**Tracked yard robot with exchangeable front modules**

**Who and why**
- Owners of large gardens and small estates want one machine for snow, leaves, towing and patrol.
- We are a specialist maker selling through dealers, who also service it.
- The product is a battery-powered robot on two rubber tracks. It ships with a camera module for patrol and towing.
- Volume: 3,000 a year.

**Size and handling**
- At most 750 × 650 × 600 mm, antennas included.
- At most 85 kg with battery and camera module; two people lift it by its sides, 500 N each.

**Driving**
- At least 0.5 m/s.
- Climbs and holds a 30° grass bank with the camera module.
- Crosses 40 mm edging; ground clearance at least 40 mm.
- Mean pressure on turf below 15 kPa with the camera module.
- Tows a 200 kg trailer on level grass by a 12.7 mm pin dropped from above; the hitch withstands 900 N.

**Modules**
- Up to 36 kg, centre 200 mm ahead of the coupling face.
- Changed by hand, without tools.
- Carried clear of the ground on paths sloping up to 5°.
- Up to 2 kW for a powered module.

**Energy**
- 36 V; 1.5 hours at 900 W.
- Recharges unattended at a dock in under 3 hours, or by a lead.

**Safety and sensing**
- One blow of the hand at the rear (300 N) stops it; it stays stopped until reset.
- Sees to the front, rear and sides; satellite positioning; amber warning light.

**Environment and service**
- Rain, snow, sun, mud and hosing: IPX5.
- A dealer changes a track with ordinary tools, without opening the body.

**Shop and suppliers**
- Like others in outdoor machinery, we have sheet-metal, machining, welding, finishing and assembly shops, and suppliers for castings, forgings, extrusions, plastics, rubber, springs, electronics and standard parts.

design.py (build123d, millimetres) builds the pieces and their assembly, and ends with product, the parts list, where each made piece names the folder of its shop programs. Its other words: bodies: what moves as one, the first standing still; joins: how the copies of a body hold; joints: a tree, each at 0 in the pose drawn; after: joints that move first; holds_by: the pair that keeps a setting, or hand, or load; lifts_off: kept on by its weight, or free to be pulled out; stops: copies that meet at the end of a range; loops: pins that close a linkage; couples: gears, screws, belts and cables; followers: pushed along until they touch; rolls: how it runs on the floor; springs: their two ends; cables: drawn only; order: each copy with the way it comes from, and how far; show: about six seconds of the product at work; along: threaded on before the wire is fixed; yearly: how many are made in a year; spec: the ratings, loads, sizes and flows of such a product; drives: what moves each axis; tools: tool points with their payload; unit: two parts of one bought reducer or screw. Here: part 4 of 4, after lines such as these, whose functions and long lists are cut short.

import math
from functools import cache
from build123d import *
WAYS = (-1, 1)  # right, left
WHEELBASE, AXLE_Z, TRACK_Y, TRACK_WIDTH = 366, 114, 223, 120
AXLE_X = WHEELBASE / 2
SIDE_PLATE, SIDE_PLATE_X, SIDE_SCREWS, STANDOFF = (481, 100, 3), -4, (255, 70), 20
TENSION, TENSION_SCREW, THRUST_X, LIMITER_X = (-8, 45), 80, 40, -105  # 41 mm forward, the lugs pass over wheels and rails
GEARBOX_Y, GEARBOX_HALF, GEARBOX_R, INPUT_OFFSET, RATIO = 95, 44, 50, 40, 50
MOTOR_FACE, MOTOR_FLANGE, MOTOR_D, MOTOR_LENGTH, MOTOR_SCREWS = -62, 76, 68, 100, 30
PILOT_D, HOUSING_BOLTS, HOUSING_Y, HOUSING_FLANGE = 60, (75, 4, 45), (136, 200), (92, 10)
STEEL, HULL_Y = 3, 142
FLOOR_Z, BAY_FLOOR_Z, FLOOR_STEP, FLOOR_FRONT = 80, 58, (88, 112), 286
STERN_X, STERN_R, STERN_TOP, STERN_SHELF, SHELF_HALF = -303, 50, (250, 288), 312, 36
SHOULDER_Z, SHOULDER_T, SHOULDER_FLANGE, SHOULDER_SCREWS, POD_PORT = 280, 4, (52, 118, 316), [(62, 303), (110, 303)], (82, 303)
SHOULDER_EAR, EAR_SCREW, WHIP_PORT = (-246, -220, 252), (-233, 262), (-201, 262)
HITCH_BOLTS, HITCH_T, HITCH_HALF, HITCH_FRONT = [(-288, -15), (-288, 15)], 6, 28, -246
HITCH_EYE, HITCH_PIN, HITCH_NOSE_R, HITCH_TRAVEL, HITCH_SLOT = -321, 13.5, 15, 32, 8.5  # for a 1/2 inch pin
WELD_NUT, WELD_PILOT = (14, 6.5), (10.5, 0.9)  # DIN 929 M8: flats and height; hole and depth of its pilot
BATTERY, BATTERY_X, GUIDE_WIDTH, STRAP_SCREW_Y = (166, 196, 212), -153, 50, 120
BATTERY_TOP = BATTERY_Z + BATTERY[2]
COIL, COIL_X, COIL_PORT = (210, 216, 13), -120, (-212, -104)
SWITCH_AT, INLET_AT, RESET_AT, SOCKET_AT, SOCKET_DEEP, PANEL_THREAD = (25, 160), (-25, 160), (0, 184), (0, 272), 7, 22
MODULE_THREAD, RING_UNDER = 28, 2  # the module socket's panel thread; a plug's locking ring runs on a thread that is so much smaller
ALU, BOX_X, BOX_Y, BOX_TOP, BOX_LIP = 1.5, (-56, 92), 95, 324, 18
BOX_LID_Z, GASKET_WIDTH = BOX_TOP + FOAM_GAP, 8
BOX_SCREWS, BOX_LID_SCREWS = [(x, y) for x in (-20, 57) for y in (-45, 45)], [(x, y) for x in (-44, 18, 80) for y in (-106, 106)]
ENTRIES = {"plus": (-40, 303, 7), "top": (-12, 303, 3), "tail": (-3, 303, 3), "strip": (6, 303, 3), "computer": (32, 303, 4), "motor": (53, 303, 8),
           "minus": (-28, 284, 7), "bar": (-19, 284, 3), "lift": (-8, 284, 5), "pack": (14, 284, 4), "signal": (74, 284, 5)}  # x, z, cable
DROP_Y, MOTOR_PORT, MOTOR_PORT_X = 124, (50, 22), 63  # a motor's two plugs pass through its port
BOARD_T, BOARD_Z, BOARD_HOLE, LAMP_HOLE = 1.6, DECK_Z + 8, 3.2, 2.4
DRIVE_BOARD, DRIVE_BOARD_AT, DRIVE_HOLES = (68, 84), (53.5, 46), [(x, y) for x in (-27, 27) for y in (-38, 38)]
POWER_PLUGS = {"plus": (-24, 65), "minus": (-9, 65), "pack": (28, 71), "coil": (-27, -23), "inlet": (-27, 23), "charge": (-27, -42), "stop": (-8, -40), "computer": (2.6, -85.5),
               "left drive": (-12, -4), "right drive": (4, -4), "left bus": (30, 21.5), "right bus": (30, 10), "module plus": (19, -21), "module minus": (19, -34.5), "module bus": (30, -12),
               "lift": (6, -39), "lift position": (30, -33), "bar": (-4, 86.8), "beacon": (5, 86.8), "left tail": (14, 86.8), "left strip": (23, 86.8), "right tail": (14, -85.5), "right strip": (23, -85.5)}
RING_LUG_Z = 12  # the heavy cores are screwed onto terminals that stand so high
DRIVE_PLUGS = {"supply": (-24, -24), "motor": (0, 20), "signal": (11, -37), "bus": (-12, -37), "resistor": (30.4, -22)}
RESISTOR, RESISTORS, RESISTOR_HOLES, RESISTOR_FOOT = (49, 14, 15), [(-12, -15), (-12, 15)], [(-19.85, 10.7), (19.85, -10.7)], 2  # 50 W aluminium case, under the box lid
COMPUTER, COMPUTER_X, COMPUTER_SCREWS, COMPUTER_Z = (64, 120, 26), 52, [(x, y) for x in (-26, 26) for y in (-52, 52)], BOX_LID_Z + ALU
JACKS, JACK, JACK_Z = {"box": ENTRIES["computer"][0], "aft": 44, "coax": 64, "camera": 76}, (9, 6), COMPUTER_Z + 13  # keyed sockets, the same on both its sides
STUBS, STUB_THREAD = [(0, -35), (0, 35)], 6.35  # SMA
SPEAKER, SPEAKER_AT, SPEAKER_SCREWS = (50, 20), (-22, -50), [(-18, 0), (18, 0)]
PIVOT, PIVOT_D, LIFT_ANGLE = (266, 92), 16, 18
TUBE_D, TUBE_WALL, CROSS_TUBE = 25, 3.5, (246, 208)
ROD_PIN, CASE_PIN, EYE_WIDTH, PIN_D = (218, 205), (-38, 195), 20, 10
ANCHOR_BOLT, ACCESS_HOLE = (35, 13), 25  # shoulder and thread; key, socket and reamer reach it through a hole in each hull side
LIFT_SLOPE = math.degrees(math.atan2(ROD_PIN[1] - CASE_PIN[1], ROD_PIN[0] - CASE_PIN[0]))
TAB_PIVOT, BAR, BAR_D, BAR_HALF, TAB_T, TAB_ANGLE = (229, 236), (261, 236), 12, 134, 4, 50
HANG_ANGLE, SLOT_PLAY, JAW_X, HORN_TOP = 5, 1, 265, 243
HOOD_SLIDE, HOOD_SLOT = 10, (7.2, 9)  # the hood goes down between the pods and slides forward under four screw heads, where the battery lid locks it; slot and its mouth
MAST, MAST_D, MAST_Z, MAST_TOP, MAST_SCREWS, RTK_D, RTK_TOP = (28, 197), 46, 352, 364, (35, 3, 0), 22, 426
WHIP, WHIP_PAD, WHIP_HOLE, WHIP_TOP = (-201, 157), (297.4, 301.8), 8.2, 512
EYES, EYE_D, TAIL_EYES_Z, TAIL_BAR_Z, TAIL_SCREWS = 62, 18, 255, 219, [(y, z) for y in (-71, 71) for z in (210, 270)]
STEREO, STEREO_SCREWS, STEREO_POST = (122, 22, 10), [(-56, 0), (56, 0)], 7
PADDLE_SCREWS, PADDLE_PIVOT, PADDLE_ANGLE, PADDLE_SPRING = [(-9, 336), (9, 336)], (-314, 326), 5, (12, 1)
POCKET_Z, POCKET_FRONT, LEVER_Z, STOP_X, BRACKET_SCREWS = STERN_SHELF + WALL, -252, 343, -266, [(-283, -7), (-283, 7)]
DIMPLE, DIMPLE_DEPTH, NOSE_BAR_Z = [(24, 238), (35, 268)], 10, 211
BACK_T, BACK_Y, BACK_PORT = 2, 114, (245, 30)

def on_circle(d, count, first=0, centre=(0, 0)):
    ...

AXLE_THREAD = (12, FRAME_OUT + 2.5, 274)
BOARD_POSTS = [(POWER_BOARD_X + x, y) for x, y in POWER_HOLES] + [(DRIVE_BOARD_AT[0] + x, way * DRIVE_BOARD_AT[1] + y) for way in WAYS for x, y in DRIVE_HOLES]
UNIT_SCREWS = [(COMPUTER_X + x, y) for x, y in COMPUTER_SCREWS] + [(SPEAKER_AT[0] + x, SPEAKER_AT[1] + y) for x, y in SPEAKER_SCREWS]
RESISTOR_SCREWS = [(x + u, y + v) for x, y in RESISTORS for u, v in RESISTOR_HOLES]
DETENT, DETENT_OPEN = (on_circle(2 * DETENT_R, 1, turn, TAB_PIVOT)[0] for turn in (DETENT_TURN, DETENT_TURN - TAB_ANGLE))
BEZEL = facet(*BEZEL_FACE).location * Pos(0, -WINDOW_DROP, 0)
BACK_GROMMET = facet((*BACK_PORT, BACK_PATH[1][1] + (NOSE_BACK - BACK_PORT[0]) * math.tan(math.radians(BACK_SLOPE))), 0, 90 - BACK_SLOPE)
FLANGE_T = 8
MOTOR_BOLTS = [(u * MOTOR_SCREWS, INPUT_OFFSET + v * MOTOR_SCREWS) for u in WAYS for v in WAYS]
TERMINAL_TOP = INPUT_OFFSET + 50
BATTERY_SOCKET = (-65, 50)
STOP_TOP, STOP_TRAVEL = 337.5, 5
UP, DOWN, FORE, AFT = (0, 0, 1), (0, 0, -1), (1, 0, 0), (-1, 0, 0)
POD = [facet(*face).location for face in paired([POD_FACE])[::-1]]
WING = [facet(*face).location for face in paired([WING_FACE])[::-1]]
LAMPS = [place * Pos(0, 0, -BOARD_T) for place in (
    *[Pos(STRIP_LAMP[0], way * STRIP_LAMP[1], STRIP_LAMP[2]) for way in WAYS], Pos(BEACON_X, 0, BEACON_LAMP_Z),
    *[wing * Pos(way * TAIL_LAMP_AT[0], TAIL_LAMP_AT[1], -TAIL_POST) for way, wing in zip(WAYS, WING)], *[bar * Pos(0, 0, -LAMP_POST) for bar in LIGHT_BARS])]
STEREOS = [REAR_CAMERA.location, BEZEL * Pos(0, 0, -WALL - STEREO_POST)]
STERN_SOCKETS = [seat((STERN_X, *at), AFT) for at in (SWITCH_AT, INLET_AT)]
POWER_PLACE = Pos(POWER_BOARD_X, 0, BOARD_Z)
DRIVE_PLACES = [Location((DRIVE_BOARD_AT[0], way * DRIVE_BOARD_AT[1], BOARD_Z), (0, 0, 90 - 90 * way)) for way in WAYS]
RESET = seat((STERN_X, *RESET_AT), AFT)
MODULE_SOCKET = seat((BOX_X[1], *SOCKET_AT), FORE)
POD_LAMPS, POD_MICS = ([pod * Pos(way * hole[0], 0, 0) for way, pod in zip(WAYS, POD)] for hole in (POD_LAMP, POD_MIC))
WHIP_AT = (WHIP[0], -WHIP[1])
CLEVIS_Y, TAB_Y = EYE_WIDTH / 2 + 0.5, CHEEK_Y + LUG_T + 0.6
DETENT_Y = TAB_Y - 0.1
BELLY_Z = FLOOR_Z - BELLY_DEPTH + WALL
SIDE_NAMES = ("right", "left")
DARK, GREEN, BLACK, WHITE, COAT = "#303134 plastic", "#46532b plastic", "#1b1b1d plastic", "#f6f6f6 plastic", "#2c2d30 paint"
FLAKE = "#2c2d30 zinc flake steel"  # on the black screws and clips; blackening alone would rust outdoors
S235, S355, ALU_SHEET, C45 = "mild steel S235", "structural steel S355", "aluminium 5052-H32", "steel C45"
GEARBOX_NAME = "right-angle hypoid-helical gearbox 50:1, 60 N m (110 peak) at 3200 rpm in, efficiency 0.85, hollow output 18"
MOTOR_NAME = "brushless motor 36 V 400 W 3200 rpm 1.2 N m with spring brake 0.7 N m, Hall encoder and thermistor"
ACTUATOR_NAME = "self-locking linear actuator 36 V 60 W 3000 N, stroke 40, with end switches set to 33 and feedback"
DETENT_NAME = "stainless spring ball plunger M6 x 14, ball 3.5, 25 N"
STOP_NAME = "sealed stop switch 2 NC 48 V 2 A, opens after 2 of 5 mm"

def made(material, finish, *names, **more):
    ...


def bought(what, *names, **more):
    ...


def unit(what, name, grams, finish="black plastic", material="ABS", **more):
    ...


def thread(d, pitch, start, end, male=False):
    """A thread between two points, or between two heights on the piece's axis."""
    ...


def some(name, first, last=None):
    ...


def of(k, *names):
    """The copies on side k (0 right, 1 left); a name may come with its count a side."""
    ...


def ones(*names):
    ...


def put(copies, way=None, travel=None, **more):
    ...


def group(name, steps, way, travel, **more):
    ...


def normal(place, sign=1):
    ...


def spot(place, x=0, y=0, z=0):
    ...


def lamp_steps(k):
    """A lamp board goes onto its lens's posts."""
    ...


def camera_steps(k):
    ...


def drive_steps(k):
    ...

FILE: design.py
def track_steps(k):
    out, inward, top = (0, WAYS[k], 0), (0, -WAYS[k], 0), (0, 0, WAYS[k])
    rings = [[f"Idler bearing {ring} ring-{2 * k + n}" for ring in ("inner", "outer")] for n in (1, 2)]
    wheel = [put(of(k, "Hub")), put(of(k, "Sprocket"), out, 50), put(of(k, "Clamp ring"), out, 30), put(of(k, ("Sprocket screw", 5)), out, 35)]
    adjuster = [put(of(k, "Adjuster")), put(of(k, "Adjuster nut"), FORE, 10), put(of(k, "Limiter nut"), inward, 10)]
    idler = [put(of(k, "Idler sleeve")), put(of(k, "Idler"), out, 40), put(rings[0], inward, 20), put(of(k, "Idler spacer"), out, 40), put(rings[1], out, 20)]
    frame = [put(of(k, "Track frame")), put(of(k, "Frame web"), inward, 120), put(of(k, "Frame foot"), inward, 20),
             *[step for n, way in ((2 * k, top), (2 * k + 1, (0, 0, -WAYS[k]))) for step in (put(of(n, part), way, 20) for part in ("Slide rail", ("Rail screw", 4)))],
             *[put(nut, AFT, 270) for nut in of(k, ("Thrust nut", 2))], put(of(k, "Tension screw"), FORE, 180), *group(f"{SIDE_NAMES[k]} adjuster", adjuster, AFT, 215),
             *group(f"{SIDE_NAMES[k]} idler", idler, AFT, 140),
             put(of(k, ("Axle spacer", 2)), AFT, 110), put(of(k, "Idler axle"), inward, 95), put(of(k, "Axle washer"), out, 25), put(of(k, "Axle nut"), out, 22)]
    return [put(of(k, "Hub key"), FORE, 12), *group(f"{SIDE_NAMES[k]} sprocket", wheel, out, 60), put(of(k, "End washer"), out, 20), put(of(k, "End bolt"), out, 30),
            *group(f"{SIDE_NAMES[k]} track frame", frame, out, 130), put(of(k, ("Frame bolt", 6)), out, 130),
            put(of(k, "Cord ply"), in_place="opened"), put(of(k, "Track"), in_place="opened"),  # one endless piece, slipped on with the idler wound forward
            put(of(k, "Limiter washer"), out, 20), put(of(k, "Limiter bolt"), out, 20),
            put(of(k, ("Standoff", 4)), out, 15), put(of(k, "Side plate"), out, 20), put(of(k, ("Plate screw", 4)), out, 15)]


def flank_steps(k):
    out, name = (0, WAYS[k], 0), SIDE_NAMES[k].title()
    return [put(f"{name} flank-1", out, 30), put(of(k, ("Flank screw", 3)), out, 15), *group(f"{SIDE_NAMES[k]} shoulder", [put(f"{name} shoulder-1"), put(of(k, "Handle rib"), UP, 10)], out, 30),
            put(of(k, ("Shoulder screw", 3)), out, 15), put(of(k, "Pod grommet", "Whip grommet"), out, 15)]


def pod_steps(k):
    out, inward, name = normal(POD[k]), normal(POD[k], -1), SIDE_NAMES[k].title()
    mast = [put(of(k, "Mast foot")), put(of(k, "RTK antenna"), UP, 15), put(of(k, "Antenna washer"), DOWN, 15), put(of(k, "Antenna nut"), DOWN, 15)]
    pod = [put(f"{name} pod-1"), put(f"Shell insert-{3 * k + 3}", DOWN, 15), put(of(k, "Side camera", "Pod lamp", "Microphone"), out, 40), put(of(k, "Panel nut"), inward, 35), put(of(k, "Lamp nut"), inward, 20),
           *group(f"{SIDE_NAMES[k]} mast", mast, UP, 15), put(of(k, ("Mast screw", 3)), UP, 25)]
    return [*group(f"{SIDE_NAMES[k]} pod", pod, UP, 80), put(of(k, "Pod screw"), UP, 80)]


def module_steps():
    bezel = [put("Bezel-1"), put("Window-1", normal(BEZEL), 10), *camera_steps(1)]
    return [put("Module plate-1"), put(some("Head nut", 1, 3), FORE, 6), put(some("Module ear", 1, 2), AFT, 20), put("Module bar-1", ACROSS, 270),
            put("Module grommet-1", normal(BACK_GROMMET.location), 10),
            *group("nose", [put("Nose-1"), put(some("Nose insert", 1, 4), AFT, 15), put("Light bar-2", AFT, 15), *lamp_steps(7)], FORE, 100),
            *group("chin", [put("Chin-1"), put(some("Nose insert", 5, 6), AFT, 15)], FORE, 30), put(some("Nose screw", 1, 6), AFT, 90),
            *group("head", [put("Head-1"), *group("bezel", bezel, (-0.5, 0, -0.866), 90)], UP, 70), put(some("Head screw", 1, 3), AFT, 12)]


def tab_steps(k):
    out = (0, WAYS[k], 0)
    return [put(of(k, "Wave washer"), out, 20), put(of(k, "Locking tab"), path=[[0, 1.5 * WAYS[k], 0], [0, 0, 60]]), put(of(k, "Tab screw"), out, 30),
            put(of(k, "Tab nut"), path=[[0, -10 * WAYS[k], 0], [-50, 0, 0], [0, 0, 150]])]


def lead(d, *corners, on="core"):
    """A cable along straight runs between corners, with bends of a little over three diameters."""
    corners = [Vector(p) for p in corners]
    ways = [(b - a).normalized() for a, b in zip(corners, corners[1:])]
    stations = [(corners[0], ways[0])]
    for corner, before, after in zip(corners[1:], ways, ways[1:]):
        cut = 3.3 * d * math.tan(math.radians(before.get_angle(after)) / 2)
        stations += [(corner - before * cut, before), (corner + after * cut, after)]
    stations.append((corners[-1], ways[-1]))
    return {"d": d, "finish": "black rubber", "through": [[on, [round(v, 2) for v in p], [round(v, 4) for v in way]] for p, way in stations]}

def power_plug(name):
    return spot(POWER_PLACE, *POWER_PLUGS[name], RING_LUG_Z if name.endswith(("plus", "minus")) else BOARD_T)


def drive_plug(k, name):
    return spot(DRIVE_PLACES[k], *DRIVE_PLUGS[name], BOARD_T)


def jumper(d, start, end, z):
    """A lead between two plugs that stand on boards, arched at z."""
    return lead(d, start, (*start[:2], z), (*end[:2], z), end)


def to_box(entry, way, lane, plug, *corners):
    """A cable that comes by corners to its entry, lane from the middle, and ends on a board's plug."""
    x, z, d = ENTRIES[entry]
    inside = (x, way * (BOX_Y - 3), z)
    cable = lead(d, *corners, (x, way * lane, z), inside)
    cable["through"] += lead(d, inside, (*plug[:2], z), plug)["through"][1 if math.dist(inside[:2], plug[:2]) > 12 * d else 3:]
    return cable


def by_jack(jack, way, lane):
    """The last corners of a lead that comes up beside the box, lane from the middle, and is plugged into the computer."""
    return [(JACKS[jack], way * y, JACK_Z) for y in (lane, COMPUTER[1] / 2 + JACK[1])]


def side_cables(k):
    way, name, (mast_x, mast_y), (port_x, port_z) = WAYS[k], SIDE_NAMES[k], MAST, POD_PORT
    motor_top, camera, tail = AXLE_Z + TERMINAL_TOP, spot(POD[k], z=-32), spot(LAMPS[3 + k])
    (resistor_x, resistor_y), (plug_x, plug_y, _) = RESISTORS[k], drive_plug(k, "resistor")
    resistor_way = [(resistor_x + RESISTOR[0] / 2, resistor_y), (DRIVE_BOARD_AT[0], resistor_y), *[(x, plug_y + way * 32) for x in (DRIVE_BOARD_AT[0], plug_x)], (plug_x, plug_y)]  # with slack to lift the lid
    return [
        *[to_box(kind, way, DROP_Y, drive_plug(k, kind), (ENTRIES[kind][0], way * DROP_Y, motor_top)) for kind in ("motor", "signal")],
        lead(4, camera, (camera[0], way * 192, camera[2]), (port_x + 3, way * 168, port_z), (port_x + 3, way * 123, port_z), *by_jack("camera", way, 123)),
        lead(3, (mast_x, way * mast_y, MAST_TOP - 11), (mast_x, way * mast_y, 295), (60, way * 185, 295), (port_x - 3, way * 170, port_z), (port_x - 3, way * 126, port_z), *by_jack("coax", way, 126)),
        lead(3, spot(POD_LAMPS[k], z=-16), spot(POD_LAMPS[k], z=-26.5), spot(POD[k], way * 10, 0, -26.5)),
        lead(2, spot(POD_MICS[k], z=-7), spot(POD_MICS[k], z=-30), spot(POD[k], way * 10, 0, -30)),
        to_box("strip", way, 126, power_plug(f"{name} strip"), spot(LAMPS[k]), spot(LAMPS[k], z=-12), (HOOD_LOOP_X, way * 126, 351), (HOOD_LOOP_X, way * 126, 325), (ENTRIES["strip"][0], way * 126, 325)),
        to_box("tail", way, 129, power_plug(f"{name} tail"), tail, (-256, way * 129, tail[2]), (-110, way * 129, tail[2]), (-60, way * 129, 303)),
        {"d": 5, "finish": "black rubber", "through": [["actuator", [-4, 23 * way, 194], [0, way, 0]],
                                                       *to_box("lift", way, DROP_Y, power_plug(("lift position", "lift")[k]), (-8, 85 * way, 208), (-8, DROP_Y * way, 208))["through"]]},
        to_box("pack", way, 110, power_plug(("charge", "pack")[k]), (PLUG_X, PLUG_Y + way * 16, PLUG_Z), (PLUG_X, way * 116, PLUG_Z), (-180, way * 116, 254), (-24, way * 112, 254)),
        jumper(7, power_plug(f"{name} drive"), drive_plug(k, "supply"), 278),
        jumper(3, power_plug(f"{name} bus"), drive_plug(k, "bus"), 266),
        lead(4, *[(x, y, BOX_LID_Z - RESISTOR[2] / 2) for x, y in resistor_way], drive_plug(k, "resistor")),
    ]


def module_cable():
    """From the plug to the module's camera, in a loop that is long enough to plug it in before the module goes on."""
    port, camera = BACK_GROMMET.location, STEREOS[1] * Pos(BACK_PORT[1], 0, -STEREO[2])
    z, low = SOCKET_AT[1], SOCKET_AT[1] - 26
    cable = lead(5, spot(port, z=-6), spot(port, z=14), (240, BACK_PORT[1], 366), spot(camera), on="module")
    loop = lead(5, spot(MODULE_SOCKET, z=37), (150, 0, z), (150, -105, low), (114, -105, low), (114, 105, low), (152, 105, low), (152, 70, low))
    cable["through"][:0] = [*loop["through"], ["cradle", [212, 38, 252], [0.9, -0.3, 0.3]]]
    return cable


CRADLE_COPIES = [*ones("Pivot tube", "Cross tube"), *[copy for k in (0, 1) for copy in of(k, "Cheek", "Clevis lug", "Latch lug", "Guide wedge", "Pivot bush", "Tube plug", "Wave washer", "Tab screw", "Tab nut", "Tab detent")], "Lift pin-1", "Lift shim-2", "Lift clip-1"]
MODULE_COPIES = [*ones("Module plate", "Module bar", "Module grommet", "Nose", "Chin", "Head", "Bezel", "Window"), *some("Module ear", 1, 2), *some("Nose insert", 1, 6), *some("Nose screw", 1, 6), *some("Head screw", 1, 3), *some("Head nut", 1, 3),
                 *of(1, "Light bar", "Stereo camera", ("Camera screw", 2)), *of(6, "Lamp board", ("Lamp screw", 2))]
TENSION_PITCH = 1.25
PLUG_X, PLUG_Y, PLUG_Z = BATTERY_X + BATTERY_SOCKET[0], BATTERY_SOCKET[1], BATTERY_TOP + 9
SOCKET_X = BOX_X[1] - SOCKET_DEEP
HOOD_LOOP_X = -48  # the hood's lamp leads run in loops, so that it lifts 130 mm and they can be unplugged
ACROSS = [0, 1, 0]
ALONG_LIFT = [math.cos(math.radians(LIFT_SLOPE)), 0, math.sin(math.radians(LIFT_SLOPE))]


def at_middle(xz, y=0):
    return [xz[0], y, xz[1]]


def side_bodies(k):
    name = SIDE_NAMES[k]
    return {
        f"{name} sprocket": of(k, "Drive shaft", "Gearbox wheel", "Gearbox key", "Hub key", ("Drive bearing inner ring", 2), "Shaft spacer", "Hub", "Sprocket", "Clamp ring", ("Sprocket screw", 5), "End washer", "End bolt"),
        f"{name} rotor": of(k, "Motor rotor", "Gearbox pinion"),
        f"{name} adjuster": of(k, "Adjuster", "Adjuster nut", "Idler axle", "Axle washer", "Axle nut", "Limiter bolt", "Limiter washer", "Limiter nut", "Idler spacer", ("Axle spacer", 2), ("Idler bearing inner ring", 2)),
        f"{name} idler": of(k, "Idler", "Idler sleeve", ("Idler bearing outer ring", 2)),
        f"{name} tension screw": of(k, "Tension screw", ("Thrust nut", 2)),  # the two nuts are jammed together as its collar
        f"{name} tab": of(k, "Locking tab"),
        f"{name} ball": of(k, "Detent ball"),
    }


def side_joints(k):
    name, way = SIDE_NAMES[k], WAYS[k]
    return [
        {"name": f"{name} drive", "type": "hinge", "on": "core", "moves": f"{name} sprocket", "at": [AXLE_X, way * TRACK_Y, AXLE_Z], "axis": ACROSS},
        {"name": f"{name} motor", "type": "hinge", "on": "core", "moves": f"{name} rotor", "at": [AXLE_X + MOTOR_FACE, way * GEARBOX_Y, AXLE_Z + INPUT_OFFSET], "axis": list(FORE)},
        {"name": f"{name} tension screw", "type": "hinge", "on": "core", "moves": f"{name} tension screw", "at": [THRUST_X, way * TRACK_Y, AXLE_Z], "axis": list(FORE),
         "range": [-mm * 360 / TENSION_PITCH for mm in TENSION[::-1]]},
        {"name": f"{name} tensioner", "type": "slide", "on": "core", "moves": f"{name} adjuster", "at": [-AXLE_X, way * TRACK_Y, AXLE_Z], "axis": list(FORE), "range": list(TENSION),
         "holds_by": of(k, "Limiter washer", "Track frame")},
        {"name": f"{name} idler", "type": "hinge", "on": f"{name} adjuster", "moves": f"{name} idler", "at": [-AXLE_X, way * TRACK_Y, AXLE_Z], "axis": ACROSS},
        {"name": f"{name} tab", "type": "hinge", "on": "cradle", "moves": f"{name} tab", "at": at_middle(TAB_PIVOT, way * TAB_Y), "axis": [0, -1, 0], "range": [0, TAB_ANGLE],
         "holds_by": of(k, "Detent ball", "Locking tab")},
        {"name": f"{name} detent", "type": "slide", "on": "cradle", "moves": f"{name} ball", "at": at_middle(DETENT, way * DETENT_Y), "axis": [0, way, 0], "range": [-1, 0]},
    ]


def side_joins(k):
    name = SIDE_NAMES[k].title()
    welds = [(f"Hull side-{k + 1}", other) for other in ones("Floor", "Stern", "Bulkhead")] + [
        *[(f"Anchor lug-{k + 1}", other) for other in ones("Bulkhead", "Floor")], of(k, "Side doubler", "Hull side"), of(k, "Battery guide", "Hull side"),
        (f"Hitch nut-{k + 1}", "Floor-1"), of(k, "Adjuster nut", "Adjuster"), of(k, "Guide wedge", "Cheek"), (f"Guide wedge-{k + 1}", "Pivot tube-1"), (f"Handle rib-{k + 1}", f"{name} shoulder-1"),
        (ones("Box back", "Box front")[k], "Box tray-1"), of(k, "Track frame", "Frame web"), of(k, "Track frame", "Frame foot"), (f"Cheek-{k + 1}", "Pivot tube-1"),
        *[(copy, "Cross tube-1") for copy in of(k, "Cheek", "Clevis lug", "Latch lug")], *[(f"Module ear-{k + 1}", other) for other in ones("Module plate", "Module bar")]]  # fillets: MAG on steel, TIG on the box; the hitch nuts are projection-welded
    seats = (("Frame nut", 6, "Hull side"), ("Shoulder nut", 3, "Hull side"), ("Strap nut", 1, "Battery guide"), ("Limiter nut", 1, "Adjuster"),
             ("Drive bearing outer ring", 2, "Bearing housing"), ("Drive bearing inner ring", 2, "Drive shaft"), ("Shaft seal", 1, "Bearing housing"),
             ("Idler bearing outer ring", 2, "Idler sleeve"), ("Gearbox cap", 1, "Gearbox case"))
    presses = [(copy, f"{host}-{k + 1}") for part, count, host in seats for copy in of(k, (part, count))] + [(f"Pivot bush-{k + 1}", "Pivot tube-1"), (f"Tube plug-{k + 1}", "Cross tube-1")]
    presses += [(copy, f"{name} {host}-1") for copy, host in zip(of(k, ("Shell insert", 3)), ("rail", "rail", "pod"))]  # melted in
    glues = [(f"{name} light strip-1", "Hood-1"), (f"{name} tail lens-1", "Fascia-1"), (f"Microphone-{k + 1}", f"{name} pod-1"), (f"Door magnet-{k + 1}", "Rear door-1"),
             of(k, "Guide pad", "Battery guide")]
    return [[*two, how] for how, twos in (("weld", welds), ("press", presses), ("glue", glues), ("overmould", [of(k, "Track", "Cord ply"), of(k, "Idler", "Idler sleeve")]),
                                              ("magnet", [(f"Door magnet-{k + 1}", "Stern-1")])) for two in twos]


product = {
    "name": "Tracked modular yard robot with camera module",
    "yearly": 3000,
    "pieces": {
        **made(S235, COAT, "Floor", "Stern", "Bulkhead", "Hull side", "Side doubler", "Anchor lug", "Battery guide", "Battery strap", "Track frame", "Frame web", "Frame foot", "Clamp ring", "Module plate"),
        **made(S355, COAT, "Right shoulder", "Left shoulder", "Handle rib", "Hitch", "Pivot tube", "Cross tube", "Cheek", "Clevis lug", "Latch lug", "Guide wedge", "Locking tab", "Module ear", "Module bar"),
        **made(S355, "#37383b paint", "Side plate"),
        **made(S235, "zinc steel", "Adjuster", "Shaft spacer", "Idler sleeve", "Idler spacer", "Axle spacer"),
        **made(S355, "zinc steel", "Paddle lever", "Paddle bracket"),
        **made(C45, "zinc steel", "Drive shaft", "Hub", "Pivot shaft"),
        **made(C45, "zinc steel", "Idler axle", threads=[thread(AXLE_THREAD[0], 1.75, *AXLE_THREAD[1:], True)]),
        **made("aluminium 6061-T6", "black anodised aluminium", "Bearing housing"),
        **made(ALU_SHEET, "aluminium", "Box tray", "Box back", "Box front", "Box lid"),
        **made("foam", "black rubber", "Box gasket"),  # closed-cell EPDM with an adhesive back
        **made("rubber NR", "#252527 rubber", "Track"),
        **made("PA6-GF30", BLACK, "Sprocket", "Idler"),
        **made("HDPE", BLACK, "Slide rail"),
        **made("ASA", DARK, "Hood", "Battery lid", "Tail cap", "Right flank", "Left flank", "Right rail", "Left rail", "Rear door", "Belly panel", "Mast foot", "Nose", "Chin", "Bezel"),
        **made("ASA", GREEN, "Right pod", "Left pod", "Fascia", "Head"),
        **made("ASA", "#dc3238 plastic", "Stop paddle"),
        **made("PC", WHITE, "Right light strip", "Left light strip", "Right tail lens", "Left tail lens", "Light bar"),
        **made("PC", "#d9821c plastic", "Beacon"),
        **made("PC", "#25272c plastic", "Window"),
        **made("stainless steel 304", "stainless steel", "Paddle spring"),
        **made("FR4", "green", "Power board", "Drive board", "Lamp board"),
        # Machine screws that have no lock nut carry a thread-locking patch, which these names leave out
        **bought("ISO4762 M4x6", "Hood screw", finish=FLAKE),
        **bought("ISO4762 M5x16", "Motor screw", finish=FLAKE),
        **bought("ISO4762 M6x10", "Strap screw", finish=FLAKE),
        **bought("ISO4762 M6x14", "Frame bolt", "Limiter bolt", finish=FLAKE),
        **bought("ISO4762 M6x30", "Housing bolt", finish=FLAKE),
        **bought("ISO4762 M8x20", "End bolt", "Hitch bolt", finish=FLAKE),
        **bought("ISO4017 M8x80", "Tension screw"),
        **bought("ISO7380 M3x6", "Board screw", "Computer screw", "Box screw", "Paddle screw", "Resistor screw", finish=FLAKE),
        **bought("ISO7380 M4x6", "Tray screw", "Lid screw", "Fascia screw", "Belly screw", finish=FLAKE),
        **bought("ISO7380 M4x8", "Flank screw", "Pod screw", "Head screw", "Nose screw", "Bracket screw", finish=FLAKE),
        **bought("ISO7380 M4x10", "Shell screw", finish=FLAKE),
        **bought("ISO7380 M5x10", "Plate screw", finish=FLAKE),
        **bought("ISO10642 M5x12", "Rail screw", finish=FLAKE),
        **bought("ISO7380 M6x12", "Shoulder screw", finish=FLAKE),
        **bought("ISO7380 M6x30", "Sprocket screw", finish=FLAKE),
        **bought("ISO7380 M6x20", "Tab screw", finish=FLAKE),
        **bought("TAPPING 2.2x6.5", "Lamp screw"),
        **bought("TAPPING 2.9x16", "Camera screw"),
        **bought("TAPPING 2.9x19", "Mast screw"),
        **bought("INSERT M4x6", "Shell insert", "Nose insert"),
        **bought("ISO7040 M6", "Tab nut"),
        **bought("ISO7040 M8", "Anchor nut"),
        **bought("ISO4032 M8", "Adjuster nut"),
        **bought("ISO4035 M8", "Thrust nut"),
        **bought("ISO7040 M12", "Axle nut"),
        **bought("ISO4035 M8x0.75", "Switch nut", "Whip nut"),
        **bought("ISO4035 M12x1", "Lamp nut", "Antenna nut", "Reset nut"),
        **bought("ISO7089 M8", "Hitch washer"),
        **bought("ISO7089 M6", "Limiter washer"),
        **bought("ISO7089 M12", "Axle washer", "Antenna washer"),
        **bought("DIN137 M6", "Wave washer", finish=FLAKE),
        **bought("DIN6799 12", "Pivot clip", finish=FLAKE),
        **bought("DIN6799 8", "Lift clip", finish=FLAKE),
        **bought("DIN6799 3.2", "Paddle clip", finish=FLAKE),
        **bought("CLINCH M6", "Frame nut", "Shoulder nut", "Strap nut", "Limiter nut"),
        **bought("CLINCH M4", "Head nut"),
        **bought("CLINCH M3", "Paddle nut", "Resistor nut"),
        **bought("STANDOFF M3x5", "Lid post"),
        **bought("STANDOFF M3x8", "Board post"),
        **bought("BEARING 6204", "Drive bearing inner ring", "Drive bearing outer ring"),
        **bought("BEARING 6202", "Idler bearing inner ring", "Idler bearing outer ring"),  # both sizes have rubber seals (2RS), which their names leave out
        **bought("MAGNET 10x3", "Door magnet"),
        **unit("parallel key DIN 6885 A 6 x 6 x 50", "Gearbox key", 14, "steel", C45),
        **unit("parallel key DIN 6885 A 6 x 6 x 28", "Hub key", 8, "steel", C45),
        **unit("circlip DIN 472 47 x 1.75", "Circlip", 7, "blackened steel", "spring steel", flexible=True),
        **unit("radial shaft seal 30 x 42 x 6.5", "Shaft seal", 9, "black rubber", "rubber NBR"),
        **unit("rubber-coated end cap 60 x 3.5", "Gearbox cap", 14, "black rubber", "rubber NBR"),
        **unit("hexagon weld nut DIN 929 M8", "Hitch nut", 6, COAT, "cold-heading steel C10C", threads=[thread(8, 1.25, WELD_NUT[1], -WELD_PILOT[1])]),
        **unit("shoulder screw ISO 7379 10 x 35, M8", "Anchor bolt", 34, "zinc steel", "bolt steel 23MnB4", threads=[thread(8, 1.25, -ANCHOR_BOLT[0], -sum(ANCHOR_BOLT), True)]),
        **unit("large washer 8.4 x 30 x 3", "End washer", 15, "zinc steel", S235),
        **unit("hexagon spacer M5 x 20, male and female", "Standoff", 12, "zinc steel", S235, threads=[thread(5, 0.8, 0, -5, True), thread(5, 0.8, STANDOFF, STANDOFF - 12)]),
        **unit("flanged polymer bush 16 x 18 x 18", "Pivot bush", 2, material="acetal (POM)"),
        **unit("grooved clevis pin 10 x 39", "Lift pin", 26, "zinc steel", C45),
        **unit("shim ring DIN 988 16 x 22 x 1", "Pivot shim", 1.4, "steel", S235),
        **unit("shim ring DIN 988 16 x 22 x 2", "Cradle shim", 2.8, "zinc steel", S235),
        **unit("shim ring DIN 988 10 x 16 x 1.5", "Lift shim", 1.4, "steel", S235),
        **unit("round tube plug 25 x 3.5", "Tube plug", 2, material="HDPE"),
        **unit("grooved clevis pin 4 x 43", "Paddle pin", 4, "stainless steel", "stainless steel 304"),
        **unit("panel nut M22 x 1", "Panel nut", 6, "nickel", "brass C360", threads=[thread(PANEL_THREAD, 1, 0, 4)]),
        **unit("panel nut M28 x 1", "Socket nut", 8, "nickel", "brass C360", threads=[thread(MODULE_THREAD, 1, 0, 4)]),
        **unit("slit grommet 11 x 16 for 3 mm", "Grommet", 1, "black rubber", "rubber EPDM"),
        **unit("blanking grommet 25 for 3 mm", "Access plug", 4, "black rubber", "rubber EPDM"),
        **unit("oval grommet 50 x 22 for 3 mm", "Motor grommet", 3, "black rubber", "rubber EPDM"),
        **unit("grommet 11 x 16 for 7 mm", "Pod grommet", 1, "black rubber", "rubber EPDM"),
        **unit("grommet 11 x 16 for 6.5 mm", "Whip grommet", 1, "black rubber", "rubber EPDM"),
        **unit("grommet 11 x 16 for 2 mm", "Module grommet", 1, "black rubber", "rubber EPDM"),
        **unit("cable entry grommet plate 132 x 36, 11 cables, split", "Cable entry", 22, "black rubber", "rubber EPDM"),
        **unit("self-adhesive vent membrane on a polyester carrier 19 x 0.3, IP67, 1 l/min at 7 kPa", "Box vent", 0.1, WHITE, "PET"),
        **unit("self-adhesive EPDM foam tape 25 x 5", "Battery pad", 3, "black rubber", "foam"),
        **unit("self-adhesive EPDM foam tape 25 x 5, faced with slip film", "Guide pad", 1, "black rubber", "foam"),
        **unit("rubberised steel cord ply 84 x 1.2, 28 cords, wound endless", "Cord ply", 290, "#252527 rubber", "rubber NR"),
        **unit(GEARBOX_NAME, "Gearbox case", 1600, "dark grey paint", "aluminium A380",
               threads=[thread(6, 1, (x, way * GEARBOX_HALF, z), (x, way * (GEARBOX_HALF - 15), z)) for way in WAYS for x, z in on_circle(*HOUSING_BOLTS)]
               + [thread(5, 0.8, (MOTOR_FACE, *at), (MOTOR_FACE + FLANGE_T, *at)) for at in MOTOR_BOLTS]),
        **unit(GEARBOX_NAME, "Gearbox wheel", 650, "steel", "case-hardening steel 16MnCr5"),
        **unit(GEARBOX_NAME, "Gearbox pinion", 270, "steel", "case-hardening steel 16MnCr5"),
        **unit(MOTOR_NAME, "Motor stator", 1250, "black paint", "aluminium 6063-T6"),
        **unit(MOTOR_NAME, "Motor rotor", 650, "steel", C45),
        **unit(MOTOR_NAME, "Motor brake", 450, "zinc steel", S235),
        **unit(MOTOR_NAME, "Motor encoder", 50),
        **unit(ACTUATOR_NAME, "Actuator case", 1150, "black paint", "aluminium A380"),
        **unit(ACTUATOR_NAME, "Actuator rod", 250, "stainless steel", "stainless steel 304"),
        **unit("sealed lithium-ion battery pack 36 V 38.4 Ah with protection board, gauge on CAN, fuse and thermistor", "Battery", 10000, "dark grey plastic"),
        **unit("keyed battery plug 48 V 80 A with charge and CAN contacts and latch, IP67", "Battery plug", 40, "orange plastic"),
        **unit("wireless charging receiver coil with rectifier 42 V 600 W, potted", "Charging coil", 1300),
        **unit("sealed main switch 48 V 80 A, M22", "Main switch", 60, "red plastic", threads=[thread(PANEL_THREAD, 1, 0, -12, True)]),
        **unit("sealed push button 2 NO 24 V 1 A, M12", "Reset button", 8, "blue plastic", threads=[thread(12, 1, 0, -14, True)]),
        **unit("sealed charging socket 48 V 20 A, M22", "Charging socket", 35, threads=[thread(PANEL_THREAD, 1, 0, -12, True)]),
        **unit("sealed module socket 48 V 80 A with 12 V and data, M28", "Module socket", 45, threads=[thread(MODULE_THREAD, 1, 0, -SOCKET_DEEP, True), thread(MODULE_THREAD - RING_UNDER, 1, 15, 4, True)]),
        **unit("keyed module plug 48 V 80 A with locking ring", "Module plug", 50, threads=[thread(MODULE_THREAD - RING_UNDER, 1, 5, 15)]),
        **unit("sealed computer 12 V 12 W, 6 TOPS, with IMU, dual RTK receiver, 868 MHz, 4G and Wi-Fi radios", "Computer", 280, "aluminium", "aluminium 6063-T6",
               threads=[thread(3, 0.5, (*at, 0), (*at, 8)) for at in COMPUTER_SCREWS] + [thread(STUB_THREAD, 0.7, (*at, COMPUTER[2] + 6), (*at, COMPUTER[2]), True) for at in STUBS]),
        **unit("aluminium-cased wirewound braking resistor 3.3 ohm 50 W, 600 W for 1 s, with lead", "Braking resistor", 35, "aluminium", "aluminium 6063-T6"),
        **unit("stub antenna for 4G and Wi-Fi, SMA", "Stub antenna", 5, threads=[thread(STUB_THREAD, 0.7, 0, 6)]),
        **unit("sealed speaker 50 mm 8 ohm 3 W", "Speaker", 45, threads=[thread(3, 0.5, (*at, 0), (*at, 8)) for at in SPEAKER_SCREWS]),
        **unit("stereo camera 2 MP 12 V 2 W", "Stereo camera", 45),
        **unit("side camera 2 MP 12 V 1 W, M22, with lamp and microphone ports", "Side camera", 30, threads=[thread(PANEL_THREAD, 1, 0, -14, True)]),
        **unit("LED lamp 12 V 0.5 W, M12", "Pod lamp", 6, WHITE, "PC", threads=[thread(12, 1, 0, -16, True)]),
        **unit("sealed microphone capsule 6 mm", "Microphone", 1),
        **unit("RTK helix antenna, M12 stud with O-ring", "RTK antenna", 35, DARK, threads=[thread(12, 1, 0, -11, True)]),
        **unit("whip antenna 868 MHz, M8 stud", "Whip antenna", 25, BLACK, threads=[thread(8, 0.75, 0, -11, True)]),
        **unit(DETENT_NAME, "Tab detent", 2, "stainless steel", "stainless steel 303", threads=[thread(6, 1, 0, -14, True)]),
        **unit(DETENT_NAME, "Detent ball", 0.2, "stainless steel", "stainless steel 420"),
        **unit(STOP_NAME, "Stop switch", 20, threads=[thread(8, 0.75, STOP_TOP, STERN_SHELF - STEEL, True)]),
        **unit(STOP_NAME, "Stop plunger", 1, "red plastic", "acetal (POM)"),
    },
    "bodies": {
        "core": ["Floor-1"], **side_bodies(0), **side_bodies(1), "cradle": CRADLE_COPIES, "module": MODULE_COPIES, "actuator": ["Actuator case-1"], "rod": ["Actuator rod-1"],
        "paddle": [*ones("Stop paddle", "Paddle lever"), *some("Paddle screw", 1, 2), *some("Paddle nut", 1, 2)], "plunger": ["Stop plunger-1"], "drawbar": ["Hitch-1"],
    },
    "joins": [
        *side_joins(0), *side_joins(1), *[["Floor-1", other, "weld"] for other in ones("Stern", "Bulkhead") + some("Battery guide", 1, 2)],
        *[[copy, "Box tray-1", "press"] for copy in some("Board post", 1, len(BOARD_POSTS)) + some("Lid post", 1, len(BOX_LID_SCREWS))],
        *[[copy, "Module plate-1", "press"] for copy in some("Head nut", 1, 3)], *[[copy, "Paddle lever-1", "press"] for copy in some("Paddle nut", 1, 2)],
        *[[copy, "Box lid-1", "press"] for copy in some("Resistor nut", 1, len(RESISTOR_SCREWS))],
        ["Battery plug-1", "Battery-1", "press"],  # plugged in by hand and held by its own latch
        *[[copy, host, "press"] for copy, host in zip(some("Nose insert", 1, 6), ["Nose-1"] * 4 + ["Chin-1"] * 2)],  # melted in
        *[[*two, "glue"] for two in (ones("Beacon", "Hood"), ones("Light bar", "Fascia"), ("Light bar-2", "Nose-1"), ones("Bezel", "Head"), ones("Window", "Bezel"), ones("Charging coil", "Belly panel"),
                                    ones("Box gasket", "Box lid"), ones("Box vent", "Box back"), ones("Battery pad", "Battery strap"))],
    ],
    "joints": [
        {"name": "module pitch", "type": "hinge", "on": "core", "moves": "cradle", "at": at_middle(PIVOT), "axis": [0, -1, 0], "range": [0, LIFT_ANGLE]},
        {"name": "actuator swing", "type": "hinge", "on": "core", "moves": "actuator", "at": at_middle(CASE_PIN), "axis": ACROSS},
        {"name": "actuator stroke", "type": "slide", "on": "actuator", "moves": "rod", "at": at_middle(ROD_PIN), "axis": ALONG_LIFT, "range": [-33, 0]},
        *side_joints(0), *side_joints(1),
        {"name": "module tilt", "type": "hinge", "on": "cradle", "moves": "module", "at": at_middle(PIVOT), "axis": ACROSS, "range": [0, HANG_ANGLE], "lifts_off": True,
         "after": {"right tab": TAB_ANGLE, "left tab": TAB_ANGLE}, "holds_by": "hand"},  # let go, it leans on the horns, and is lifted off from there
        {"name": "drawbar", "type": "slide", "on": "core", "moves": "drawbar", "at": [HITCH_BOLTS[0][0], 0, FLOOR_Z], "axis": list(AFT), "range": [0, HITCH_TRAVEL], "holds_by": ones("Hitch washer", "Hitch")},
        {"name": "stop paddle", "type": "hinge", "on": "core", "moves": "paddle", "at": at_middle(PADDLE_PIVOT), "axis": ACROSS, "range": [0, PADDLE_ANGLE]},
        {"name": "stop plunger", "type": "slide", "on": "core", "moves": "plunger", "at": [STOP_X, 0, LEVER_Z], "axis": list(UP), "range": [-STOP_TRAVEL, 0]},
    ],
    "loops": [{"between": ["rod", "cradle"], "at": at_middle(ROD_PIN), "axis": ACROSS}],
    "stops": [
        *[{"joint": f"{name} tensioner", "at": end, "between": of(k, "Idler axle", "Track frame")} for k, name in enumerate(SIDE_NAMES) for end in TENSION],
        *[{"joint": f"{name} tab", "at": end, "between": [f"Locking tab-{k + 1}", other]} for k, name in enumerate(SIDE_NAMES) for end, other in ((0, "Module bar-1"), (TAB_ANGLE, "Cross tube-1"))],
        *[{"joint": "module tilt", "at": end, "between": ones("Module bar", other)} for end, other in ((0, "Latch lug"), (HANG_ANGLE, "Cheek"))],
        *[{"joint": "drawbar", "at": end, "between": ones("Hitch", "Hitch bolt")} for end in (0, HITCH_TRAVEL)],
        *[{"joint": "stop paddle", "at": end, "between": ["Paddle lever-1", other]} for end, other in ((0, "Paddle pin-2"), (PADDLE_ANGLE, "Tail cap-1"))],
    ],
    "couples": [couple for k, name in enumerate(SIDE_NAMES) for couple in (
        {"follows": f"{name} motor", "drive": f"{name} drive", "ratio": RATIO, "between": of(k, "Gearbox pinion", "Gearbox wheel"), "unit": True},
        {"follows": f"{name} idler", "drive": f"{name} drive", "between": of(k, "Idler", "Sprocket"), "belt": f"Track-{k + 1}"},
        {"follows": f"{name} tensioner", "drive": f"{name} tension screw", "ratio": -TENSION_PITCH / 360, "between": of(k, "Adjuster nut", "Tension screw")})],
    "followers": [{"joint": "stop plunger", "between": ones("Stop plunger", "Paddle lever"), "toward": 1},
                  *[{"joint": f"{name} detent", "between": of(k, "Detent ball", "Locking tab"), "toward": 1} for k, name in enumerate(SIDE_NAMES)]],
    "springs": [{"copy": "Paddle spring-1", "from": ["core", [STOP_X, 0, POCKET_Z + 4]], "to": ["paddle", [STOP_X, 0, LEVER_Z]]}],
    "rolls": {"along": list(FORE), "wheels": [[f"{name} drive", f"Sprocket-{k + 1}"] for k, name in enumerate(SIDE_NAMES)]},
    # Tracks: 1.2 N m x 50 x 0.85 at 13 A, and 82 N m at the boards' limit of 21 A; 64 rpm x 10 pitches of 61 is 0.65 m/s. A gearbox loses 60 W and warms by 36 K at most.
    # Lift: 3000 N at 7 mm/s on a lever of 0.115 m when lowered and 0.089 m when raised.
    "drives": [
        *[{"joint": f"{name} drive", "by": of(k, "Motor stator", "Motor rotor"), "rated": 50, "peak": 82, "speed": 384, "brake": True} for k, name in enumerate(SIDE_NAMES)],
        {"joint": "module pitch", "by": ones("Actuator case", "Actuator rod"), "rated": 265, "peak": 265, "speed": 4, "brake": True},
    ],
    "tools": [{"on": "Cross tube-1", "at": [PIVOT[0] + 220, 0, CROSS_TUBE[1]], "payload_kg": 36}],

    # Rails: 36 V 75 A (80 A for seconds) from the fused battery to the power board's screw terminals, plus by the main switch and minus direct, each a core of 10 mm2.
    # Behind two 80 A DC relays in series, the second closing after a precharge that drops out with it: 25 A fuse and 2.5 mm2 to each drive board (13 A, limited to 21 A), and 70 A fuse and 10 mm2
    # to the module socket, from which the leaf blower takes 2000 W. The lift bridge (1.8 A) shares the right drive's fuse; the actuator's feedback has its own cable. The controller opens the relays before a fuse blows.
    # Each relay has its own contact and cable of the stop switch, and a holding relay that drops with it; only the reset button picks that up again, also after switching on.
    # The brakes have a rail of their own, 36 V 0.55 A: from the battery by a 1 A fuse, a relay of each stop channel and a core of each "bus" lead. No motor can feed it, so a stop or a dead supply applies them.
    # Over 44.6 V a comparator on each drive board switches its braking resistor (3.3 ohm, 13.5 A, 600 W) across the motor's rail, which so stays under the lift bridge's 50 V.
    # The controller measures before, between and behind the relays, so that it finds a welded contact, and reads charge, current and temperature from the pack by CAN.
    # Ahead of the relays, behind a 3 A fuse: 12 V 3 A (3.55 A peak in a 5 A choke) for computer, cameras, lamps and relays, and 3.3 V; 12 V 1.1 A with CAN to the module socket, which is all that the camera module takes.
    # Coil and charging socket feed 42 V 15 A through ideal diodes, a 20 A fuse and their own core to the pack's charge contact, so the main switch cuts off all the rest.
    # Each drive board takes its motor's phases by the "motor" cable (3 x 2.5 mm2), and Hall encoder, thermistor and brake by the "signal" cable.
    # Cameras, antennas, speaker and the module's data end on the computer; a pod's lamp and microphone hang on its camera, and the module's lamp on the module's camera.
    # The cables' ties and their plugs are not drawn
    "cables": [
        *side_cables(0), *side_cables(1), module_cable(),
        to_box("minus", 1, 122, power_plug("minus"), (PLUG_X - 14, PLUG_Y + 8, PLUG_Z), (-280, PLUG_Y + 8, PLUG_Z), (-280, PLUG_Y + 8, 190), (-252, 122, 144), (-100, 122, 144), (-100, 122, 284)),
        lead(7, (PLUG_X - 14, PLUG_Y - 6, PLUG_Z), (-280, PLUG_Y - 6, PLUG_Z), (-280, PLUG_Y - 6, 240), (-280, SWITCH_AT[0], 200), (-280, SWITCH_AT[0], SWITCH_AT[1] + 11)),
        to_box("plus", 1, 121, power_plug("plus"), spot(STERN_SOCKETS[0], z=-33), (-245, *SWITCH_AT), (-245, 121, 160), (-112, 121, 160), (-112, 121, 303)),
        to_box("plus", -1, 121, power_plug("inlet"), spot(STERN_SOCKETS[1], z=-33), (-245, *INLET_AT), (-245, -130, 160), (-112, -130, 160), (-112, -121, 230), (-112, -121, 303)),
        to_box("minus", -1, 122, power_plug("coil"), (*COIL_PORT, BELLY_Z + COIL[2]), (*COIL_PORT, 130), (-184, -117, 130), (-100, -122, 140), (-100, -122, 284)),
        to_box("top", 1, 120, power_plug("beacon"), spot(LAMPS[2]), spot(LAMPS[2], z=-50), *[(x, y, 344) for x, y in ((HOOD_LOOP_X, 0), (HOOD_LOOP_X, 90), (ENTRIES["top"][0], 90), (ENTRIES["top"][0], 120))]),
        to_box("top", -1, 110, power_plug("stop"), (STOP_X, -10, 296), (STOP_X, -70, 296), (-235, -114, 283), (-115, -114, 283), (-70, -110, 312), (-32, -110, 312)),
        to_box("bar", -1, 110, power_plug("stop"), (STOP_X, -10, 289), (STOP_X, -70, 289), (-235, -114, 274), (-115, -114, 274), (-36, -110, 274)),
        lead(4, spot(RESET, z=-22), spot(RESET, z=-40), (STOP_X, -22, 205), (STOP_X, -22, 245), (STOP_X, -5, 270), (STOP_X, -5, STERN_SHELF - STEEL - 24)),
        lead(4, (*WHIP_AT, WHIP_PAD[1] - 11), (*WHIP_AT, WHIP_PORT[1]), (WHIP_AT[0], -124, WHIP_PORT[1]), (-165, -134, WHIP_PORT[1]), (-90, -134, WHIP_PORT[1]), (0, -134, JACK_Z), *by_jack("aft", -1, 134)),
        lead(4, spot(STEREOS[0], z=-STEREO[2]), (-262, 0, TAIL_EYES_Z), (-250, 134, TAIL_EYES_Z), (-200, 131, 248), (-100, 134, TAIL_EYES_Z), (0, 134, JACK_Z), *by_jack("aft", 1, 134)),
        to_box("bar", 1, 130, power_plug("bar"), spot(LAMPS[5]), (-256, 0, TAIL_BAR_Z), (-248, 130, 240), (-80, 130, 244), (-46, 130, 284)),
        to_box("computer", -1, 128, power_plug("computer"), *by_jack("box", -1, 128)[::-1]),
        lead(4, (SOCKET_X, 5, SOCKET_AT[1] + 5), (66, 5, SOCKET_AT[1] + 5), *[(JACKS["box"], y, ENTRIES["computer"][1]) for y in (45, 128)], *by_jack("box", 1, 128)),
        lead(3, (SPEAKER_AT[0] + SPEAKER[0] / 2, SPEAKER_AT[1], JACK_Z), (COMPUTER_X - COMPUTER[0] / 2, SPEAKER_AT[1], JACK_Z)),
        *[lead(d, power_plug(name), (*power_plug(name)[:2], arch), (38, y, arch), (62, y, SOCKET_AT[1] + up), (SOCKET_X, y, SOCKET_AT[1] + up))
          for name, d, y, up, arch in (("module plus", 7, 2.5, -4, 288), ("module minus", 7, -3, 4, 296), ("module bus", 3, 0, -10, 258))],
        lead(2.5, spot(STEREOS[1], -30, 0, -STEREO[2]), (252, -30, 364), (252, -30, 305), (299, -30, 283), (299, 0, NOSE_BAR_Z), spot(LAMPS[6]), on="module"),
    ],
    "order": [
        put("Floor-1"), put(some("Hitch nut", 1, 2), UP, 10), *[step for k in (0, 1) for step in group(f"{SIDE_NAMES[k]} guide", [put(of(k, "Battery guide")), put(of(k, "Strap nut"), DOWN, 8)], UP, 20)],
        *group("bulkhead", [put("Bulkhead-1"), put(some("Anchor lug", 1, 2), FORE, 20)], UP, 240), put("Stern-1", AFT, 80),
        *[step for k, way in enumerate(WAYS) for step in group(f"{SIDE_NAMES[k]} side", [put(of(k, "Hull side")), put(of(k, ("Frame nut", 6), ("Shoulder nut", 3)), (0, -way, 0), 8),
                                                                                  put(of(k, "Side doubler"), (0, way, 0), 8)], (0, way, 0), 20)],
        put(some("Grommet", 1, 3) + some("Motor grommet", 1, 2), UP, 15), put(some("Grommet", 4, 5), AFT, 15),
        put("Hitch-1", DOWN, 30), put(some("Hitch washer", 1, 2), DOWN, 10), put(some("Hitch bolt", 1, 2), DOWN, 30),
        *group("belly", [put("Belly panel-1"), put("Charging coil-1", UP, 25)], DOWN, 30), put(some("Belly screw", 1, 6), DOWN, 15),
        *drive_steps(0), *drive_steps(1),
        put(ones("Actuator case", "Actuator rod"), FORE, 350), *group("anchor bolt", [put("Anchor bolt-1"), put("Lift shim-1", ACROSS, 50)], (0, -1, 0), 180), put("Anchor nut-1", ACROSS, 130),
        *[put(of(k, "Access plug"), (0, way, 0), 10) for k, way in enumerate(WAYS)],
        *group("cradle", [
            put("Cross tube-1"), put(some("Clevis lug", 1, 2), AFT, 20), put(some("Latch lug", 1, 2), UP, 20),
            put("Cheek-1", (0, -1, 0), 20), put("Pivot tube-1", ACROSS, 20), put("Cheek-2", ACROSS, 20), put(some("Guide wedge", 1, 2), UP, 20),
            *[put(of(k, "Pivot bush", "Tube plug", "Tab detent", "Detent ball"), (0, way, 0), 25) for k, way in enumerate(WAYS)]], FORE, 100),
        put(some("Cradle shim", 1, 2), FORE, 40), put("Pivot shaft-1", ACROSS, 300), *[put(of(k, "Pivot shim"), (0, way, 0), 8) for k, way in enumerate(WAYS)], put(some("Pivot clip", 1, 2), AFT, 25),
        put("Lift pin-1", path=[[0, -40.4, 0], [-30, 0, 0], [0, 0, 160]]), put("Lift shim-2", ACROSS, 8), put("Lift clip-1", AFT, 20),
        put(ones("Main switch", "Charging socket", "Reset button"), AFT, 40), put([*some("Panel nut", 3, 4), "Reset nut-1"], path=[[70, 0, 0], [0, 0, 200]]),
        *group("tray", [put("Box tray-1"), put(some("Board post", 1, len(BOARD_POSTS)), DOWN, 12), put(some("Lid post", 1, len(BOX_LID_SCREWS)), DOWN, 8), put(ones("Box back", "Box front"), UP, 95),
                        put("Box vent-1", FORE, 10), *[put(of(k, "Cable entry"), (0, way, 0), 10) for k, way in enumerate(WAYS)]], UP, 120),
        put(some("Tray screw", 1, 4), UP, 100), put(["Power board-1", *some("Drive board", 1, 2)], UP, 100), put(some("Board screw", 1, len(BOARD_POSTS)), UP, 95),
        put("Module socket-1", FORE, 30), put("Socket nut-1", path=[[-15, 0, 0], [0, 0, 100]]),
        *group("box lid", [put("Box lid-1"), put(some("Resistor nut", 1, len(RESISTOR_SCREWS)), UP, 6), put("Box gasket-1", DOWN, 20), put(ones("Computer", "Speaker"), UP, 20), put(some("Computer screw", 1, len(UNIT_SCREWS)), DOWN, 12),
                            put(some("Stub antenna", 1, 2), UP, 12), put(some("Braking resistor", 1, 2), DOWN, 20), put(some("Resistor screw", 1, len(RESISTOR_SCREWS)), DOWN, 20)], UP, 100),
        put(some("Box screw", 1, len(BOX_LID_SCREWS)), UP, 12),
        put("Module plug-1", FORE, 20), {"group": "module", "steps": module_steps()},
        put("@module", turn={"at": at_middle(PIVOT), "axis": ACROSS, "angle": HANG_ANGLE}, path=[[0, 0, 25], [120, 0, 0]]), *tab_steps(0), *tab_steps(1), *flank_steps(0), *flank_steps(1),
        *[put(of(k, ("Hood screw", 2)), (0, way, 0), 15) for k, way in enumerate(WAYS)],
        *group("right rail", [put("Right rail-1"), put(some("Shell insert", 1, 2), DOWN, 30), put("Whip antenna-1", UP, 15), put("Whip nut-1", DOWN, 15)], UP, 60),
        *group("left rail", [put("Left rail-1"), put(some("Shell insert", 4, 5), DOWN, 30)], UP, 60),
        *pod_steps(0), *pod_steps(1), put(some("Shell screw", 1, 6), DOWN, 22),  # the pods' leads are drawn through their grommets, and plugged in while the hood is off
        {"group": "hood", "steps": [put("Hood-1"), put(ones("Right light strip", "Left light strip"), UP, 25), put("Beacon-1", DOWN, 25), *lamp_steps(1), *lamp_steps(2), *lamp_steps(3)]},
        put("@hood", path=[[-HOOD_SLIDE, 0, 0], [0, 0, 130]]),
        *group("fascia", [put("Fascia-1"), put("Right tail lens-1", normal(WING[0]), 20), put("Left tail lens-1", normal(WING[1]), 20), put("Light bar-1", FORE, 15),
                          *lamp_steps(4), *lamp_steps(5), *lamp_steps(6), *camera_steps(0)], AFT, 120), put(some("Fascia screw", 1, 4), AFT, 40),
        *group("door", [put("Rear door-1"), put(some("Door magnet", 1, 2), FORE, 8)], AFT, 40),
        put(ones("Stop switch", "Stop plunger"), path=[[0, 0, -36], [50, 0, 0], [0, 0, 130]]), put("Tail cap-1", UP, 60), put("Switch nut-1", UP, 35), put("Paddle spring-1", UP, 35),
        *group("paddle hinge", [put("Paddle bracket-1"), put("Paddle lever-1", UP, 30), put(some("Paddle nut", 1, 2), FORE, 3), put(some("Paddle pin", 1, 2), (0, -1, 0), 48), put(some("Paddle clip", 1, 2), AFT, 10)], UP, 50),
        put(some("Bracket screw", 1, 2), UP, 45), put("Stop paddle-1", UP, 40), put(some("Paddle screw", 1, 2), AFT, 12),
        put(some("Guide pad", 1, 2), UP, 200), put("Battery-1", UP, 330), *group("strap", [put("Battery strap-1"), put("Battery pad-1", DOWN, 10)], UP, 100), put(some("Strap screw", 1, 2), UP, 15), put("Battery plug-1", UP, 20), put("Battery lid-1", UP, 60),
        *[put(of(k, "Lid screw"), (0, way, 0), 12) for k, way in enumerate(WAYS)],
        *track_steps(0), *track_steps(1),
    ],
    "show": [
        {"light": True, "seconds": 0.4}, {"move": {"module pitch": LIFT_ANGLE}, "seconds": 1.5}, {"move": {"roll": 700}, "seconds": 2, "steady": True},
        {"move": {"module pitch": 0}, "seconds": 1.5}, {"move": {"stop paddle": PADDLE_ANGLE}, "seconds": 0.4}, {"move": {"stop paddle": 0}, "seconds": 0.3},
    ],
    "spec": {
        "size": [670, 566, 512], "grams": 69000, "volts": 36, "watts": 900, "run_hours": 1.5,
        "loads": [{"on": "Hitch-1", "newtons": 900, "way": list(AFT), "at": [HITCH_EYE - HITCH_PIN / 2, 0, FLOOR_Z - HITCH_T / 2]},  # all that the tracks grip with; a 200 kg trailer on grass asks 400 N
                  *[{"on": f"{name.title()} shoulder-1", "newtons": 500, "way": list(UP), "at": [-100, way * 210, SHOULDER_Z]} for name, way in zip(SIDE_NAMES, WAYS)],  # half the robot, heaved
                  {"on": "Stop paddle-1", "newtons": 300, "way": list(DOWN), "at": [STOP_X, 0, 364]}],
    },
}
